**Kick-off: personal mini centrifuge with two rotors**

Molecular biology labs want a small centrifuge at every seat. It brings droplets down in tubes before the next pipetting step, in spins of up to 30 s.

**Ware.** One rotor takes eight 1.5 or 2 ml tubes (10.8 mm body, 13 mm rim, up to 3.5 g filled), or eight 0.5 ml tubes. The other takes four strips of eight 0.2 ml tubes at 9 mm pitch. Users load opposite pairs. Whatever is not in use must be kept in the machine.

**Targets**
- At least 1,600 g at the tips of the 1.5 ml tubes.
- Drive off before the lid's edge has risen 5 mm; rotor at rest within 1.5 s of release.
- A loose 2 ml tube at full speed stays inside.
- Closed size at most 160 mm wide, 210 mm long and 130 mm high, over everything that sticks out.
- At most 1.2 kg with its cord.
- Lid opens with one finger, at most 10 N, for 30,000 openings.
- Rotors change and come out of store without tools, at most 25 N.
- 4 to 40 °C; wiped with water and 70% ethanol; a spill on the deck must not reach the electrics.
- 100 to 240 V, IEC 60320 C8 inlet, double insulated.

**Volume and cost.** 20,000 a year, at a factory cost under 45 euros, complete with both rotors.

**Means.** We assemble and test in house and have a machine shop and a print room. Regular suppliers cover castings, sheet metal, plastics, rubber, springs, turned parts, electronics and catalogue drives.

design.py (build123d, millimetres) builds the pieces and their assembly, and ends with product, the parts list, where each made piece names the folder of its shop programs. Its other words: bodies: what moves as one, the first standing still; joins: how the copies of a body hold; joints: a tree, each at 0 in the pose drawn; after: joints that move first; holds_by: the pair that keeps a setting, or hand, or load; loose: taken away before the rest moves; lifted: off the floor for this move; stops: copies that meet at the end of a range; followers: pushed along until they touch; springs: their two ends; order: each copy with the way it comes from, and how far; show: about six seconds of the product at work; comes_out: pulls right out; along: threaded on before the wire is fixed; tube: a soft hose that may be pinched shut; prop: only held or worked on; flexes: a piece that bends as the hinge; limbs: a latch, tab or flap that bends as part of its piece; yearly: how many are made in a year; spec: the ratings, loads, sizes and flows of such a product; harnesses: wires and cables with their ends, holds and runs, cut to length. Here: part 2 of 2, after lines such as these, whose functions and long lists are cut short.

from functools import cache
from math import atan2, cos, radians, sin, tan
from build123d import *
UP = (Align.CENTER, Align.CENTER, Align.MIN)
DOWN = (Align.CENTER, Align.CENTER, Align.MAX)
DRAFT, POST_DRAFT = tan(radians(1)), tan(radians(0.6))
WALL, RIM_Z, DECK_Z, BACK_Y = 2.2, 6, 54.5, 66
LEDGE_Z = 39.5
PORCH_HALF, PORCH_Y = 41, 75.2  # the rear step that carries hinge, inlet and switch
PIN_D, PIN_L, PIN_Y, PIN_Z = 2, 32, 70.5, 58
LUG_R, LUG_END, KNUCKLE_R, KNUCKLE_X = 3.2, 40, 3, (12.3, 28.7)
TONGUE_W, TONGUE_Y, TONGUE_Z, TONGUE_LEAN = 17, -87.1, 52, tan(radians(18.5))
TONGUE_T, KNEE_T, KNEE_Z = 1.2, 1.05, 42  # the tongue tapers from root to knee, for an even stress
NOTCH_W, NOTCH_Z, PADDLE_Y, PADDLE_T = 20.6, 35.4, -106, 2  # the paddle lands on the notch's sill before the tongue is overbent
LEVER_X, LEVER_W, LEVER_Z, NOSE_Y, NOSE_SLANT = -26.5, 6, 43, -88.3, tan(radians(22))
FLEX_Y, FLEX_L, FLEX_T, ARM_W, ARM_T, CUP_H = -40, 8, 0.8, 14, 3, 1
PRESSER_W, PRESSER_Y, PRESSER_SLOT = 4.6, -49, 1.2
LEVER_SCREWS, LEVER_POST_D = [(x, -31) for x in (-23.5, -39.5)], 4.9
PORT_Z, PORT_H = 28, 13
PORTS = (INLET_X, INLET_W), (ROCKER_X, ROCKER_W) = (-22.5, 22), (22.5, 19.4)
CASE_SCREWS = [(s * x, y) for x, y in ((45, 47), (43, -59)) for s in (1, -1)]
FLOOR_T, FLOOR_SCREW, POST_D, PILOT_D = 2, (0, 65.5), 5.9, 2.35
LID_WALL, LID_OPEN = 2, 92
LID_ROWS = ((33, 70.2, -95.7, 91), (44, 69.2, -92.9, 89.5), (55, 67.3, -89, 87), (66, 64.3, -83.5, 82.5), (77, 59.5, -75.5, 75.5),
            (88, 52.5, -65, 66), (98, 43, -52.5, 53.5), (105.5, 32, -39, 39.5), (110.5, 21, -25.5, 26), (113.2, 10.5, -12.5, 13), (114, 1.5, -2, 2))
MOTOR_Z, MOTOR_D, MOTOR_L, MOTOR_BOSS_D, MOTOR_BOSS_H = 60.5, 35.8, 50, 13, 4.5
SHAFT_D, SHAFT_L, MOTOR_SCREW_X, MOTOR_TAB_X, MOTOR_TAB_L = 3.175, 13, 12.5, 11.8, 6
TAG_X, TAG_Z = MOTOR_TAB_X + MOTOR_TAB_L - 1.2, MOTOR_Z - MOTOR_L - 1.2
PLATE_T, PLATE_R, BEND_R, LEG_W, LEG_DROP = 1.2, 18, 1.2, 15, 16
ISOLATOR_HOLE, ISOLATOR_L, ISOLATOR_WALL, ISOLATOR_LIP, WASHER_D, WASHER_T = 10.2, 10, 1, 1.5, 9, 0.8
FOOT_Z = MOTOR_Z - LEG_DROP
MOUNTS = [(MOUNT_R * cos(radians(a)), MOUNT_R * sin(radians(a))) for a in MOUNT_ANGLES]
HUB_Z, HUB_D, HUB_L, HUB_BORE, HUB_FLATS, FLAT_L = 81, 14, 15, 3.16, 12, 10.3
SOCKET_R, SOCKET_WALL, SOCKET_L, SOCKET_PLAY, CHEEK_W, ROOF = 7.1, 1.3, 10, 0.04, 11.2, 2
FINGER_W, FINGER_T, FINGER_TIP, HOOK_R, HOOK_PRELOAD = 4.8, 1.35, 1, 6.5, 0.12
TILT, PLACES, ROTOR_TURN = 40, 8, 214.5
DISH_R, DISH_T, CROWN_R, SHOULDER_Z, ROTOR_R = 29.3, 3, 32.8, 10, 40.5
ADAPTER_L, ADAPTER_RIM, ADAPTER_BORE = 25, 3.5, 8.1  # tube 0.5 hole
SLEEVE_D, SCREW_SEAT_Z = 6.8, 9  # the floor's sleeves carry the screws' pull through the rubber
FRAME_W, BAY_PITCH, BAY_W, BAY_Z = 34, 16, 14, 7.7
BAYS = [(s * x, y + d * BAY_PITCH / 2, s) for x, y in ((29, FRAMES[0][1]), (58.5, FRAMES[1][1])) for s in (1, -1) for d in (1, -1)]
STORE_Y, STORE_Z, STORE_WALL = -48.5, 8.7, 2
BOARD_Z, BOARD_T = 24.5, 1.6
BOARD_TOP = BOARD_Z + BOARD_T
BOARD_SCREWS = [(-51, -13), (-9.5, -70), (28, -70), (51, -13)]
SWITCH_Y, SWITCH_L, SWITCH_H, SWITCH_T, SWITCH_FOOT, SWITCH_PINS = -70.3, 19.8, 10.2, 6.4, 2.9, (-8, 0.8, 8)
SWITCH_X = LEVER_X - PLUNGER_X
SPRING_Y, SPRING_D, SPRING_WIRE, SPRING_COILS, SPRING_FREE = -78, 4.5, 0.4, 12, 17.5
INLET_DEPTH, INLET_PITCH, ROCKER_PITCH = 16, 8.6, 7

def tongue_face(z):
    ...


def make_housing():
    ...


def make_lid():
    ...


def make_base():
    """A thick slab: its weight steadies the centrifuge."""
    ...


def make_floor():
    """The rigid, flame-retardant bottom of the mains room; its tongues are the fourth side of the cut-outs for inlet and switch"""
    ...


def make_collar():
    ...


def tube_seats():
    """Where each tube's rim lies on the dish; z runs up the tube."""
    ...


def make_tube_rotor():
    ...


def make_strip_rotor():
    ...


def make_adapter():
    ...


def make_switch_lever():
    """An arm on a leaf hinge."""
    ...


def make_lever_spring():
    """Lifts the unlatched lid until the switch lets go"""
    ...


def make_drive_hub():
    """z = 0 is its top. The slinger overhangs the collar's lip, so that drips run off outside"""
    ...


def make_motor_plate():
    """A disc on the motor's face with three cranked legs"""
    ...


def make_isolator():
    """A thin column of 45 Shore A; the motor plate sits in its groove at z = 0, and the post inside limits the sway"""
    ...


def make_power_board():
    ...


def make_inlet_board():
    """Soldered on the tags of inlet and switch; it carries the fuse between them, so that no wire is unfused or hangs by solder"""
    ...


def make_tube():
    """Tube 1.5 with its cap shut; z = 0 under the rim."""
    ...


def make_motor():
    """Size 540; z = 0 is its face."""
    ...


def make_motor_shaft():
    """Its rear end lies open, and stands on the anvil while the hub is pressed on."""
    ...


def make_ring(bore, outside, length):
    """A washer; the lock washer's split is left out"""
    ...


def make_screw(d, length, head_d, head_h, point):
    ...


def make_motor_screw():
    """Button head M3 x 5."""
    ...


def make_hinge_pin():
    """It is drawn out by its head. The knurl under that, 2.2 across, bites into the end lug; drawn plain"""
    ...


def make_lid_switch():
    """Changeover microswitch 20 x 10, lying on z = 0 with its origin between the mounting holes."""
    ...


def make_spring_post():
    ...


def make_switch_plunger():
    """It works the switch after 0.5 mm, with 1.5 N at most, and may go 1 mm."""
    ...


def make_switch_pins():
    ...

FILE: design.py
def make_inlet():
    """IEC 60320 C8, slide-in: the wall's outer face is z = 0, between two flanges."""
    with BuildPart() as inlet:
        Box(INLET_W - 0.1, PORT_H - 0.1, INLET_DEPTH, align=DOWN)
        with Locations((0, 0, 0), (0, 0, -WALL - 1.6)):
            Box(INLET_W + 3, PORT_H + 2, 1.5, align=UP)
        with BuildSketch(Plane.XY.offset(1.5)):
            Rectangle(INLET_PITCH, 5)
            with GridLocations(INLET_PITCH, 0, 2, 1):
                Circle(4.4)
        extrude(amount=-15.5, mode=Mode.SUBTRACT)
        with Locations((0, 0, -14)), GridLocations(INLET_PITCH, 0, 2, 1):
            Cylinder(1.18, 13, align=UP)
            Box(0.6, 3, 7, align=DOWN)
    return inlet.part


def make_power_switch():
    """Rocker switch 21 x 15: the wall's outer face is z = 0."""
    with BuildPart() as case:
        with BuildSketch():
            RectangleRounded(21, 15, 1)
        extrude(amount=2)
        Box(18.9, 12.7, 12.5, align=DOWN)
        with BuildSketch(Plane.XZ):  # snap wedges
            Polygon((9.4, -0.8), (9.4, -8.1), (10.15, -2.9), align=None)
            mirror(about=Plane.YZ)
        extrude(amount=2.9, both=True)
        with Locations((0, 0, -4.6)):
            Box(16.9, 11.3, 10, align=UP, mode=Mode.SUBTRACT)
        with Locations((0, 0, 1)):
            Cylinder(0.65, 12.2, rotation=(90, 0, 0), mode=Mode.SUBTRACT)
        with Locations((0, 0, -12.5), (ROCKER_PITCH, 0, -12.5)):
            Box(0.8, 4.8, 7.5, align=DOWN)
    return case.part


def make_rocker():
    with BuildPart() as rocker:
        with BuildSketch(Plane.XZ):
            Circle(8.3)
            Polygon((0, 1.3), (-8.3, 2.8), (-8.3, -2), (8.3, -2), (8.3, 2.8), align=None, mode=Mode.INTERSECT)
        extrude(amount=5.5, both=True)
        Cylinder(0.6, 12.1, rotation=(90, 0, 0))
    return rocker.part


HINGE = Pos(0, PIN_Y, PIN_Z)
LID_AT = HINGE * Rot(X=-LID_OPEN) * HINGE.inverse()
ROTOR_AT = Pos(Z=HUB_Z) * Rot(Z=ROTOR_TURN)
PORTS_AT = Pos(0, PORCH_Y + (DECK_Z - PORT_Z) * DRAFT, PORT_Z) * Rot(X=-89)
INLET_AT, ROCKER_AT = PORTS_AT * Pos(X=INLET_X), PORTS_AT * Pos(X=ROCKER_X)
SWITCH_AT = Pos(SWITCH_X, SWITCH_Y, BOARD_TOP) * Rot(X=90) * Pos(0, SWITCH_FOOT, -SWITCH_T / 2)
MOUNT_WASHERS = [(x, y, FOOT_Z - ISOLATOR_L - WASHER_T) for x, y in MOUNTS]
CASE_WASHERS = [(x, y, SCREW_SEAT_Z - WASHER_T) for x, y in CASE_SCREWS]

if __name__ == "__main__":
    tube, adapter, pin, isolator = make_tube(), make_adapter(), make_hinge_pin(), make_isolator()
    washer, lock_washer = make_ring(3.2, WASHER_D, WASHER_T), make_ring(3.1, 6.2, WASHER_T)
    case_screw, screw = (make_screw(2.9, length, 5.5, 2.4, 2.3) for length in (25, 9.5))
    lever_screw, motor_screw = make_screw(2.2, 9.5, 4.2, 1.8, 1.8), make_motor_screw()
    upward = Rot(X=180)
    assembly = Compound(children=[
        Location() * make_housing(),  # Housing-1
        LID_AT * make_lid(),  # Lid-1
        *[Location((s * LUG_END, PIN_Y, PIN_Z), (0, -s * 90, 0)) * pin for s in (1, -1)],  # Hinge pin
        Location() * make_base(),  # Base-1
        Location() * make_floor(),  # Floor-1
        Pos(*FLOOR_SCREW, BOARD_Z) * upward * screw,  # Floor screw-1
        *[Pos(at) * washer for at in CASE_WASHERS],  # Case washer
        *[Pos(at) * upward * case_screw for at in CASE_WASHERS],  # Case screw
        Pos(Z=DECK_Z) * make_collar(),  # Motor collar-1
        Pos(Z=MOTOR_Z) * make_motor(),  # Motor-1
        Pos(Z=MOTOR_Z) * make_motor_shaft(),  # Motor shaft-1
        Pos(Z=MOTOR_Z) * make_motor_plate(),  # Motor plate-1
        *[Pos(s * MOTOR_SCREW_X, 0, MOTOR_Z + PLATE_T) * lock_washer for s in (1, -1)],  # Lock washer
        *[Pos(s * MOTOR_SCREW_X, 0, MOTOR_Z + PLATE_T + WASHER_T) * motor_screw for s in (1, -1)],  # Motor screw
        *[Pos(x, y, FOOT_Z) * isolator for x, y in MOUNTS],  # Isolator
        *[Pos(at) * washer for at in MOUNT_WASHERS],  # Mount washer
        *[Pos(at) * upward * screw for at in MOUNT_WASHERS],  # Mount screw
        ROTOR_AT * make_drive_hub(),  # Drive hub-1
        ROTOR_AT * make_tube_rotor(),  # Tube rotor-1
        *[ROTOR_AT * seat * tube for seat in tube_seats()],  # Tube
        Pos(0, STORE_Y, STORE_Z) * upward * make_strip_rotor(),  # Strip rotor-1
        *[Location((x, y, BAY_Z), (0, s * 90, 0)) * adapter for x, y, s in BAYS],  # Adapter
        Pos(LEVER_X, 0, LEVER_Z) * make_switch_lever(),  # Switch lever-1
        *[Pos(x, y, LEVER_Z - ARM_T) * upward * lever_screw for x, y in LEVER_SCREWS],  # Lever screw
        Pos(Z=BOARD_Z) * make_power_board(),  # Power board-1
        *[Pos(x, y, BOARD_Z) * upward * screw for x, y in BOARD_SCREWS],  # Board screw
        SWITCH_AT * make_lid_switch(),  # Lid switch-1
        SWITCH_AT * make_switch_plunger(),  # Switch plunger-1
        SWITCH_AT * make_switch_pins(),  # Switch pins-1
        Pos(LEVER_X, SPRING_Y, BOARD_TOP) * make_spring_post(),  # Spring post-1
        Pos(LEVER_X, SPRING_Y, BOARD_TOP) * make_lever_spring(),  # Lever spring-1
        INLET_AT * make_inlet(),  # Mains inlet-1
        PORTS_AT * Pos(Z=-INLET_DEPTH) * upward * make_inlet_board(),  # Inlet board-1
        ROCKER_AT * make_power_switch(),  # Power switch-1
        ROCKER_AT * Pos(Z=1) * Rot(Y=-10) * make_rocker(),  # Rocker-1
    ])

MOTOR = "brushed DC motor 540 with its tags bent outward, 24 V, 9000 rpm, stall 0.16 N m"  # at 17.6 V and 0.5 A it turns the loaded rotor at about 6150 rpm
MICROSWITCH = "subminiature microswitch 20 x 10 x 6.4, 5 A 250 V, PCB"
ROCKER = "snap-in mains rocker switch, single pole, 6 A 250 V, 3 N"
ABOVE, BELOW = [0, 0, 1], [0, 0, -1]
FINGERS = (("front finger", 1), ("rear finger", -1))
TUBE_AT = ROTOR_AT * tube_seats()[0]
copies = lambda name, count: [f"{name}-{k + 1}" for k in range(count)]
tag = lambda x: {"on": "Motor-1", "by": "solder", "at": [x, 1.8, TAG_Z], "out": [0, 1, 0]}
ROOT_Z, LATCH_TURN = TONGUE_Z - 0.5, 11.9
LID_LIFT, LID_PRESS = ((LID_AT * Pos(0, front, z)).position for z, _, front, _ in (LID_ROWS[4], LID_ROWS[7]))
product = {
    "name": "Personal mini centrifuge with two rotors",
    "yearly": 20000,
    "pieces": {
        "Housing": {"folder": "housing", "material": "ABS V0", "finish": "#e6e6e4 plastic"},
        "Lid": {"folder": "lid", "material": "PC", "finish": "clear #7a1fe0 plastic"},
        "Base": {"folder": "base", "material": "rubber NBR", "finish": "#3c3e42 rubber"},
        "Floor": {"folder": "floor", "material": "ABS V0", "finish": "#3c3e42 plastic"},
        "Motor collar": {"folder": "motor_collar", "material": "rubber NBR", "finish": "black rubber"},
        "Isolator": {"folder": "isolator", "material": "silicone", "finish": "grey rubber"},
        "Tube rotor": {"folder": "tube_rotor", "material": "ABS", "finish": "black plastic"},
        "Strip rotor": {"folder": "strip_rotor", "material": "ABS", "finish": "#6c6e73 plastic"},
        "Adapter": {"folder": "adapter", "material": "PP", "finish": "#9a9ca1 plastic"},
        "Switch lever": {"folder": "switch_lever", "material": "acetal (POM)", "finish": "white plastic"},
        "Lever spring": {"folder": "lever_spring", "material": "stainless steel 304", "finish": "stainless steel"},
        "Drive hub": {"folder": "drive_hub", "material": "brass C360", "finish": "brass"},
        "Motor plate": {"folder": "motor_plate", "material": "galvanised steel DX51D", "finish": "zinc steel"},
        "Power board": {"folder": "power_board", "material": "FR4", "finish": "green circuit board"},
        "Inlet board": {"folder": "inlet_board", "material": "FR4", "finish": "green circuit board"},
        "Tube": {"bought": "microcentrifuge tube 1.5 ml with snap cap", "material": "PP", "finish": "clear", "grams": 1, "prop": True},
        "Motor": {"bought": MOTOR, "material": "steel", "finish": "zinc steel", "grams": 158.4,
                  "threads": [{"male": False, "d": 3, "pitch": 0.5, "from": [s * MOTOR_SCREW_X, 0, 0], "to": [s * MOTOR_SCREW_X, 0, -3]} for s in (1, -1)]},
        "Motor shaft": {"bought": MOTOR, "material": "steel", "finish": "steel", "grams": 1},
        "Lid switch": {"bought": MICROSWITCH, "material": "pbt", "finish": "black plastic", "grams": 1.3},
        "Switch pins": {"bought": MICROSWITCH, "material": "brass", "finish": "silver-plated", "grams": 0.07},
        "Switch plunger": {"bought": MICROSWITCH, "material": "pbt", "finish": "red plastic", "grams": 0.02},
        "Spring post": {"bought": "turret solder pin 3.4 x 3 for a 1.5 hole", "material": "brass", "finish": "tin", "grams": 0.25},
        "Power switch": {"bought": ROCKER, "material": "pa66", "finish": "black plastic", "grams": 2.8},
        "Rocker": {"bought": ROCKER, "material": "pa66", "finish": "black plastic", "grams": 0.9},
        "Mains inlet": {"bought": "IEC appliance inlet C8, class II, 2.5 A 250 V, slide-in, solder tags", "material": "pa66", "finish": "black plastic", "grams": 5},
        "Mount washer": {"bought": "large or penny washer ISO7093 M3, 9 x 0.8, zinc steel", "material": "steel", "finish": "zinc steel", "grams": 0.35},
        "Case washer": {"bought": "large or penny washer ISO7093 M3, 9 x 0.8, blackened steel", "material": "steel", "finish": "blackened steel", "grams": 0.35},
        "Lock washer": {"bought": "spring lock washer M3, DIN 127 B, 3.1 x 6.2 x 0.8", "material": "steel", "finish": "zinc steel", "grams": 0.11},
        "Hinge pin": {"bought": "headed hinge pin 2 x 32, knurled under the head, hard stainless", "material": "stainless steel 420", "finish": "stainless steel", "grams": 0.8},
        "Case screw": {"bought": "TAPPING 2.9x25"},
        "Board screw": {"bought": "TAPPING 2.9x9.5"},
        "Floor screw": {"bought": "TAPPING 2.9x9.5"},
        "Mount screw": {"bought": "TAPPING 2.9x9.5"},
        "Lever screw": {"bought": "TAPPING 2.2x9.5"},
        "Motor screw": {"bought": "ISO7380 M3x5"},
    },
    "bodies": {"case": ["Housing-1"], "lid": ["Lid-1"], "spindle": ["Motor shaft-1", "Drive hub-1"], "rotor": ["Tube rotor-1", *copies("Tube", 8)[1:]],
               "tube": ["Tube-1"], "strip rotor": ["Strip rotor-1"], "adapter": ["Adapter-1"], "lever": ["Switch lever-1"], "plunger": ["Switch plunger-1"], "rocker": ["Rocker-1"]},
    "joins": [["Drive hub-1", "Motor shaft-1", "press"], ["Motor collar-1", "Housing-1", "snap"], ["Power switch-1", "Housing-1", "snap"],
              ["Switch pins-1", "Power board-1", "solder"], ["Spring post-1", "Power board-1", "solder"],
              ["Mains inlet-1", "Inlet board-1", "solder"], ["Power switch-1", "Inlet board-1", "solder"],
              *[[pin, "Housing-1", "press"] for pin in copies("Hinge pin", 2)],
              *[[isolator, "Motor plate-1", "snap"] for isolator in copies("Isolator", 3)],
              *[[adapter, "Base-1", "snap"] for adapter in copies("Adapter", 8)[1:]],
              *[[tube, "Tube rotor-1", "rests"] for tube in copies("Tube", 8)[1:]]],
    "joints": [
        # the latch holds it shut; open, it leans on its heels by its own weight
        {"name": "lid", "type": "hinge", "on": "case", "moves": "lid", "at": [0, PIN_Y, PIN_Z], "axis": [1, 0, 0], "range": [0, LID_OPEN], "holds_by": ["latch", "Lid-1"]},
        {"name": "spin", "type": "hinge", "on": "case", "moves": "spindle", "at": [0, 0, MOTOR_Z], "axis": [0, 0, 1]},
        {"name": "rotor lift", "type": "slide", "on": "spindle", "moves": "rotor", "at": [0, 0, HUB_Z], "axis": [0, 0, 1], "range": [0, 12],
         "comes_out": True, "holds_by": ["front finger", "Drive hub-1"]},  # the rear finger holds as much again
        {"name": "tube out", "type": "slide", "on": "rotor", "moves": "tube", "at": TUBE_AT.position, "axis": TUBE_AT.z_axis.direction, "range": [0, 39], "comes_out": True},
        {"name": "strip rotor out", "type": "slide", "on": "case", "moves": "strip rotor", "at": [0, STORE_Y, STORE_Z], "axis": [0, 0, -1], "range": [0, 18],
         "comes_out": True, "lifted": True, "holds_by": ["Base-1", "Strip rotor-1"]},
        {"name": "adapter out", "type": "slide", "on": "case", "moves": "adapter", "at": [*BAYS[0][:2], BAY_Z], "axis": [0, 0, -1], "range": [0, 14],
         "loose": True, "holds_by": ["Base-1", "Adapter-1"]},  # the centrifuge is turned over first
        {"name": "lever", "type": "hinge", "on": "case", "moves": "lever", "at": [LEVER_X, FLEX_Y, LEVER_Z - FLEX_T / 2], "axis": [1, 0, 0], "range": [0, 4.3], "flexes": "Switch lever-1"},
        {"name": "plunger", "type": "slide", "on": "case", "moves": "plunger", "at": [LEVER_X, SWITCH_Y, BOARD_TOP + SWITCH_H], "axis": BELOW, "range": [0, 1]},
        {"name": "rocker", "type": "hinge", "on": "case", "moves": "rocker", "at": (ROCKER_AT * Pos(Z=1)).position, "axis": ROCKER_AT.y_axis.direction, "range": [0, 20],
         "holds_by": ["Rocker-1", "Power switch-1"]},
    ],
    "limbs": [
        {"name": "latch", "of": "Housing-1", "box": [[-TONGUE_W / 2 - 0.5, PADDLE_Y - 1, NOTCH_Z + 1], [TONGUE_W / 2 + 0.5, -83, ROOT_Z]],
         "at": [0, tongue_face(ROOT_Z) + TONGUE_T / 2, ROOT_Z], "axis": [1, 0, 0], "range": [0, LATCH_TURN]},
        {"name": "presser", "of": "Switch lever-1", "box": [[-PRESSER_W / 2 - 0.5, SWITCH_Y - 3.5, -10], [PRESSER_W / 2 + 0.5, PRESSER_Y - 0.3, 1]],
         "at": [LEVER_X, PRESSER_Y - 0.3, LEVER_Z - ARM_T / 2], "axis": [-1, 0, 0], "range": [0, 4]},
        *[{"name": name, "of": "Tube rotor-1", "box": [[s * SOCKET_R - 2, -FINGER_W / 2 - 0.5, -SOCKET_L - 1], [s * SOCKET_R + 2, FINGER_W / 2 + 0.5, -0.3]],
           "at": (ROTOR_AT * Pos(s * (SOCKET_R + FINGER_T / 2), 0, -0.3)).position, "axis": ROTOR_AT.y_axis.direction * -s, "range": [0, 4]} for name, s in FINGERS],
    ],
    "followers": [{"joint": "latch", "between": ["latch", "Lid-1"], "toward": -1},
                  {"joint": "lever", "between": ["Switch lever-1", "Lid-1"], "toward": -1},
                  {"joint": "presser", "between": ["presser", "Lid switch-1"], "toward": -1},
                  {"joint": "plunger", "between": ["Switch plunger-1", "presser"], "toward": -1},
                  *[{"joint": name, "between": [name, "Drive hub-1"], "toward": -1} for name, _ in FINGERS]],
    "springs": [{"copy": "Lever spring-1", "from": ["case", [LEVER_X, SPRING_Y, BOARD_TOP]], "to": ["lever", [LEVER_X, SPRING_Y, LEVER_Z - ARM_T]]}],
    "stops": [{"joint": "lid", "at": 0, "between": ["Lid-1", "Housing-1"]}, {"joint": "lid", "at": LID_OPEN, "between": ["Lid-1", "Housing-1"]},
              {"joint": "lever", "at": 0, "between": ["Switch lever-1", "Housing-1"]}, {"joint": "rotor lift", "at": 0, "between": ["Tube rotor-1", "Drive hub-1"]},
              {"joint": "latch", "at": LATCH_TURN, "between": ["latch", "Housing-1"]}],
    "order": [
        {"put": ["Housing-1"]},
        {"group": "drive", "steps": [
            {"put": ["Motor-1", "Motor shaft-1"]},
            {"put": ["Motor plate-1"], "from": ABOVE, "travel": 30},
            {"put": copies("Lock washer", 2), "from": ABOVE, "travel": 10},
            {"put": copies("Motor screw", 2), "from": ABOVE, "travel": 10},
            {"put": ["Drive hub-1"], "from": ABOVE, "travel": 15},
            {"put": copies("Isolator", 3), "from": BELOW, "travel": 10}]},
        {"put": ["@drive"], "from": BELOW, "travel": 80},
        {"put": copies("Mount washer", 3), "from": BELOW, "travel": 45},
        {"put": copies("Mount screw", 3), "from": BELOW, "travel": 50},
        {"put": ["Motor collar-1"], "from": ABOVE, "travel": 35},  # stretched over the slinger
        {"put": ["Switch lever-1"], "from": BELOW, "travel": 45},
        {"put": copies("Lever screw", 2), "from": BELOW, "travel": 50},
        {"put": ["Lever spring-1"], "from": BELOW, "travel": 45},
        {"group": "board", "steps": [
            {"put": ["Power board-1"]},
            {"put": ["Lid switch-1", "Switch plunger-1", "Switch pins-1", "Spring post-1"], "from": ABOVE, "travel": 10}]},
        {"put": ["@board"], "from": BELOW, "travel": 50},
        {"put": copies("Board screw", 4), "from": BELOW, "travel": 35},
        {"group": "inlet", "steps": [{"put": ["Inlet board-1"]}, {"put": ["Mains inlet-1"], "from": [0, 1, DRAFT], "travel": 10}]},
        {"put": ["@inlet"], "from": [0, DRAFT, -1], "travel": 45},
        {"put": ["Power switch-1", "Rocker-1"], "from": [0, 1, DRAFT], "travel": 25},
        {"put": ["Floor-1"], "from": BELOW, "travel": 25},
        {"put": ["Floor screw-1"], "from": BELOW, "travel": 35},
        {"put": ["Base-1"], "from": BELOW, "travel": 25},
        {"put": copies("Case washer", 4), "from": BELOW, "travel": 15},
        {"put": copies("Case screw", 4), "from": BELOW, "travel": 50},
        {"put": ["Lid-1"], "from": ABOVE, "travel": 15},
        {"put": ["Hinge pin-1"], "from": [1, 0, 0], "travel": 35},
        {"put": ["Hinge pin-2"], "from": [-1, 0, 0], "travel": 35},
        {"put": ["Strip rotor-1", *copies("Adapter", 8)], "from": BELOW, "travel": 20},
        {"put": ["Tube rotor-1"], "from": ABOVE, "travel": 15},
        *[{"put": [tube], "from": (ROTOR_AT * seat).z_axis.direction, "travel": 40} for tube, seat in zip(copies("Tube", 8), tube_seats())],
    ],
    "show": [{"move": {"rocker": 20}, "seconds": 0.3}, {"move": {"lid": LID_OPEN}, "seconds": 1.3}, {"move": {"spin": 2160}, "seconds": 2.8, "steady": True},
             {"move": {"latch": LATCH_TURN}, "seconds": 0.3}, {"move": {"lid": 0}, "seconds": 1.2}, {"move": {"latch": 0}, "seconds": 0.2}],
    "harnesses": [
        {"name": "Mains", "after": "Power switch-1",
         "ends": {"inlet": {"board": "Inlet board-1", "ref": "J2"}, "board": {"board": "Power board-1", "ref": "J1"}},
         "runs": [{"via": ["inlet", 56, [40, 22, 34], "board"], "cover": "sleeve"}],
         "wires": [["L", "inlet.1", "board.1", "AWG20 brown", 0.4], ["N", "inlet.3", "board.3", "AWG20 blue", 0.4]]},
        {"name": "Motor leads", "after": "Power switch-1",
         "ends": {"plus": tag(1 - TAG_X), "minus": tag(TAG_X - 1), "board": {"board": "Power board-1", "ref": "J2"}},
         "holds": {"tie": {"tie": "Motor-1", "at": [-6.7, 18.3, 20], "along": ABOVE}},
         "runs": [["plus", 26, [-13, 14, 10], "tie"], ["minus", 41, [12, 16, 10], [0, 19, 10], "tie"], ["tie", 62, [-16, 21, 32], [-34, 15, 30], "board"]],
         "wires": [["MOTOR", "board.1", "plus.1", "AWG22 red", 0.7], ["GND", "board.2", "minus.1", "AWG22 black", 0.7]]},
    ],
    "spec": {
        "volts": 230, "watts": 20, "rpm": 6000, "rcf": 2000, "grams": 1000, "size": [145, None, None],
        "mates": [["Tube rotor-1", "tube 1.5 hole"], ["Tube rotor-1", "tube 2 hole"], ["Strip rotor-1", "tube 0.2 hole"], ["Strip rotor-1", "pitch 9"],
                  ["Adapter-1", "tube 0.5 hole"]],
        "wetted": ["Tube-1"], "meets": ["water", "ethanol"], "range_c": [4, 40],
        "acts": [
            {"act": "tube from hole", "joint": "tube out", "from": 0, "to": 39, "grip": "Tube-1", "at": (TUBE_AT * Pos(Z=2)).position, "hold": "Tube rotor-1",
             "by": [["Tube-1", "Tube rotor-1"]], "curve": [[0, 0.02], [39, 0.01]], "source": "worked"},
            {"act": "switch on", "joint": "rocker", "from": 0, "to": 20, "grip": "Rocker-1", "at": (ROCKER_AT * Pos(6.5, 0, 4.6)).position, "hold": "Housing-1",
             "by": ["Power switch-1"], "curve": [[0, 0], [8, 3], [12, 0], [20, 2]], "source": "data sheet"},
            {"act": "shut the lid to start", "joint": "lid", "from": 0, "to": LID_OPEN, "grip": "Lid-1", "at": LID_PRESS, "hold": "Housing-1",
             "by": ["latch", "presser", "Lever spring-1", "Lid switch-1", ["Lid-1", "Housing-1"]], "curve": [[0, 0.2], [20, 0], [85, -0.5], [91.4, 8], [LID_OPEN, 4]], "source": "worked"},
            {"act": "press the paddle to stop", "joint": "latch", "from": 0, "to": LATCH_TURN, "grip": "Housing-1", "at": [0, PADDLE_Y + 5, LEDGE_Z], "hold": "Base-1",
             "by": ["latch"], "curve": [[0, 0], [LATCH_TURN, 5.5]], "source": "worked"},
            {"act": "open the lid", "joint": "lid", "from": LID_OPEN - 3, "to": 0, "grip": "Lid-1", "at": LID_LIFT, "hold": "Housing-1",
             "by": [], "curve": [[LID_OPEN - 3, 0.5], [20, 0], [0, -0.2]], "source": "worked"},
            {"act": "pull the rotor off", "joint": "rotor lift", "from": 0, "to": 12, "grip": "Tube rotor-1", "at": [ROTOR_R, 0, HUB_Z], "hold": "Housing-1",
             "by": ["front finger", "rear finger", ["Tube rotor-1", "Drive hub-1"]], "curve": [[0, 4], [0.4, 15], [1, 2.5], [6, 2.5], [12, 0.3]], "source": "worked"},
            {"act": "push the rotor on", "joint": "rotor lift", "from": 12, "to": 0, "grip": "Tube rotor-1", "at": [CROWN_R - 1, 0, HUB_Z + 13.8], "hold": "Housing-1",
             "by": ["front finger", "rear finger", ["Tube rotor-1", "Drive hub-1"]], "curve": [[12, 0], [7.2, 7], [6.5, 2.5], [1, 2.5], [0, 0]], "source": "worked"},
            {"act": "take out the strip rotor", "joint": "strip rotor out", "from": 0, "to": 18, "grip": "Strip rotor-1", "at": [0, STORE_Y, STORE_Z], "hold": "Housing-1",
             "by": [["Strip rotor-1", "Base-1"]], "curve": [[0, 0], [1.8, 18], [8, 2], [18, 0]], "source": "worked"},
            {"act": "take out an adapter", "joint": "adapter out", "from": 0, "to": 14, "grip": "Adapter-1", "at": [BAYS[0][0] - ADAPTER_L, BAYS[0][1], 3], "hold": "Housing-1",
             "by": [["Adapter-1", "Base-1"]], "curve": [[0, 1], [3, 8], [7, 3], [14, 0]], "source": "worked"},
        ],
    },
}
